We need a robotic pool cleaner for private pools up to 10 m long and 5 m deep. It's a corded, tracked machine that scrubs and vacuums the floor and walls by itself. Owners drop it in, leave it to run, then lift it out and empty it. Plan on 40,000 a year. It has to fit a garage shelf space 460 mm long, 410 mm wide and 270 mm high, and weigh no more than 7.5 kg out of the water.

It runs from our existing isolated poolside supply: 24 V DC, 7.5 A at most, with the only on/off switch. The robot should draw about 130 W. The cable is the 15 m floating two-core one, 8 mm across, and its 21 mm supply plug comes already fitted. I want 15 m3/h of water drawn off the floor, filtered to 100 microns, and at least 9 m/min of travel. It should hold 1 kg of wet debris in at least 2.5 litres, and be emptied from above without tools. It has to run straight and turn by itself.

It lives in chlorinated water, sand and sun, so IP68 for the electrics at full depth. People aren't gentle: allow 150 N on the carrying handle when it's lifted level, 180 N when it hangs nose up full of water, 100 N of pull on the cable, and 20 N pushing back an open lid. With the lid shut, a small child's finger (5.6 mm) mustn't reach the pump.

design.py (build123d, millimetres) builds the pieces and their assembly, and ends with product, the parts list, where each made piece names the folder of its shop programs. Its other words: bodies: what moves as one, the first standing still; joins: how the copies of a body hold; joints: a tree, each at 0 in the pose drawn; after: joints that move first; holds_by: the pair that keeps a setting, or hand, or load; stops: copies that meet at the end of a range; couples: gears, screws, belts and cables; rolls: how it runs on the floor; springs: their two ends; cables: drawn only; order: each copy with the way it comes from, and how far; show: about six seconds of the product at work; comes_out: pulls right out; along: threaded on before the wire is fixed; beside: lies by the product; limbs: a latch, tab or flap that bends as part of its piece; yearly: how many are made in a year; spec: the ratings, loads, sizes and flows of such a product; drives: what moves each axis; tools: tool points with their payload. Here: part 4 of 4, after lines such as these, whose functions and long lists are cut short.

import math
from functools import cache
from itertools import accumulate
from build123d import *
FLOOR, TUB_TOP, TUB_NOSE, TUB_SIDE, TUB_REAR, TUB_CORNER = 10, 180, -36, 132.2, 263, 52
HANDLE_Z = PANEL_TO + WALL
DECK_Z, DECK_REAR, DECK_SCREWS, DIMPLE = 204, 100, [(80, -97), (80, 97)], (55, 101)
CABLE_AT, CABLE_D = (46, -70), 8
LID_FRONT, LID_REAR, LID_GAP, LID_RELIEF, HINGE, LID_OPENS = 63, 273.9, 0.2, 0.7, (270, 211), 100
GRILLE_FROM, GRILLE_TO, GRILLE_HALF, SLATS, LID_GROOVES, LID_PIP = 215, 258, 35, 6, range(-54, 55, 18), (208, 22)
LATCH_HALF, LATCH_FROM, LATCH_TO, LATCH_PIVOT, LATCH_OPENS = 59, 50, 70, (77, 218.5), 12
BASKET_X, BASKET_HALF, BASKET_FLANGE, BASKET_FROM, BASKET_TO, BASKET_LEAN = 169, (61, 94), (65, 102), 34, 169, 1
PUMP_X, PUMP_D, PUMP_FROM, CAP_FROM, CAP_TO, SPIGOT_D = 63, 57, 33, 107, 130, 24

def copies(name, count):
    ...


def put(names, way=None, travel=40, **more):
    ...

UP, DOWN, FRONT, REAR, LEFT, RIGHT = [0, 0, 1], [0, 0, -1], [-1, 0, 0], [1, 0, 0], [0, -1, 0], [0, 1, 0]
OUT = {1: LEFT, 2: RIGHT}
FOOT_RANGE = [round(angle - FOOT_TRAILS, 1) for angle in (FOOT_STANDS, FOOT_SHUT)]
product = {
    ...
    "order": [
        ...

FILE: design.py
        *(put(f"{name}-{k}", way, 70) for name in ("Brush bush", "Brush pinion", "Brush screw") for k, way in OUT.items()),
        *(put([f"Wheel bush-{k}", f"Wheel bush-{k + 2}"], way) for k, way in OUT.items()),
        put("Front wheel-1", LEFT), put("Front wheel-2", RIGHT), put("Rear wheel-1", LEFT), put("@weighted idler", RIGHT),
        *(put([f"{name}-{k}", f"{name}-{k + 2}"], way, 60) for name in ("Retaining disc", "Wheel screw") for k, way in OUT.items()),
        put("Track-1", in_place="wound"), put("Track-2", in_place="wound"),
        *(put([f"Front cover-{k}", f"Rear cap-{k}"], way, 15) for k, way in OUT.items()),
        put("@float 2", DOWN, 10), put("@float 1", UP, 15), put("Supply plug-1", UP, 30),
    ],
    "beside": [*copies("Cable float half", 2), *copies("Float core", 2), "Supply plug-1"],
    "rolls": {"along": FRONT, "wheels": [["left wheel", "Front wheel-1"], ["right wheel", "Front wheel-2"]], "driven_by": "left wheel"},
    "show": [
        {"move": {"impeller": 1080, "inlet valve": 60, "turning foot": FOOT_RANGE[1]}, "seconds": 0.3},
        {"move": {"drive": 900, "impeller": 4680}, "seconds": 1.5, "steady": True},
        {"move": {"drive": 0, "impeller": 8280}, "seconds": 1.5, "steady": True},
        {"move": {"inlet valve": 0, "turning foot": 0}, "seconds": 0.3},
        {"move": {"latch": LATCH_OPENS}, "seconds": 0.3},
        {"move": {"lid": LID_OPENS}, "seconds": 0.9},
        {"move": {"basket handle": 90}, "seconds": 0.5},
        {"move": {"basket": 160}, "seconds": 1},
    ],
    "spec": {
        "grams": 6500, "volts": 24, "watts": 130, "ip": 68,
        "loads": [  # lifted level; hanging nose up, full of water; pulled by the cable; the open lid pushed back
            {"on": "Handle-1", "newtons": 150, "way": UP, "at": [-18, 0, HANDLE_Z]}, {"on": "Handle-1", "newtons": 180, "way": [-0.75, 0, 0.66], "at": [-18, 0, HANDLE_Z]},
            {"on": "Access cover-1", "newtons": 100, "way": UP, "at": [CABLE_AT[0], CABLE_AT[1] + 10, DECK_Z + 2]}, {"joint": "lid", "newtons": 20},
        ],
        "flows": [  # 15 m3/h: from the slot in the floor to the mesh, and from behind the mesh through the impeller to the grille
            {"of": "water", "bar": 0.1, "in": [BASKET_X, 0, FLOOR + 4], "out": [BASKET_X, 0, 100], "open": {"inlet valve": 60}, "bore": 8},
            {"of": "water", "bar": 0.1, "in": [PUMP_X, 20, 138], "out": [GRILLE_FROM + 18, 0, 230], "bore": 4},  # filtered water, between vanes 5.2 apart
        ],
    },
}
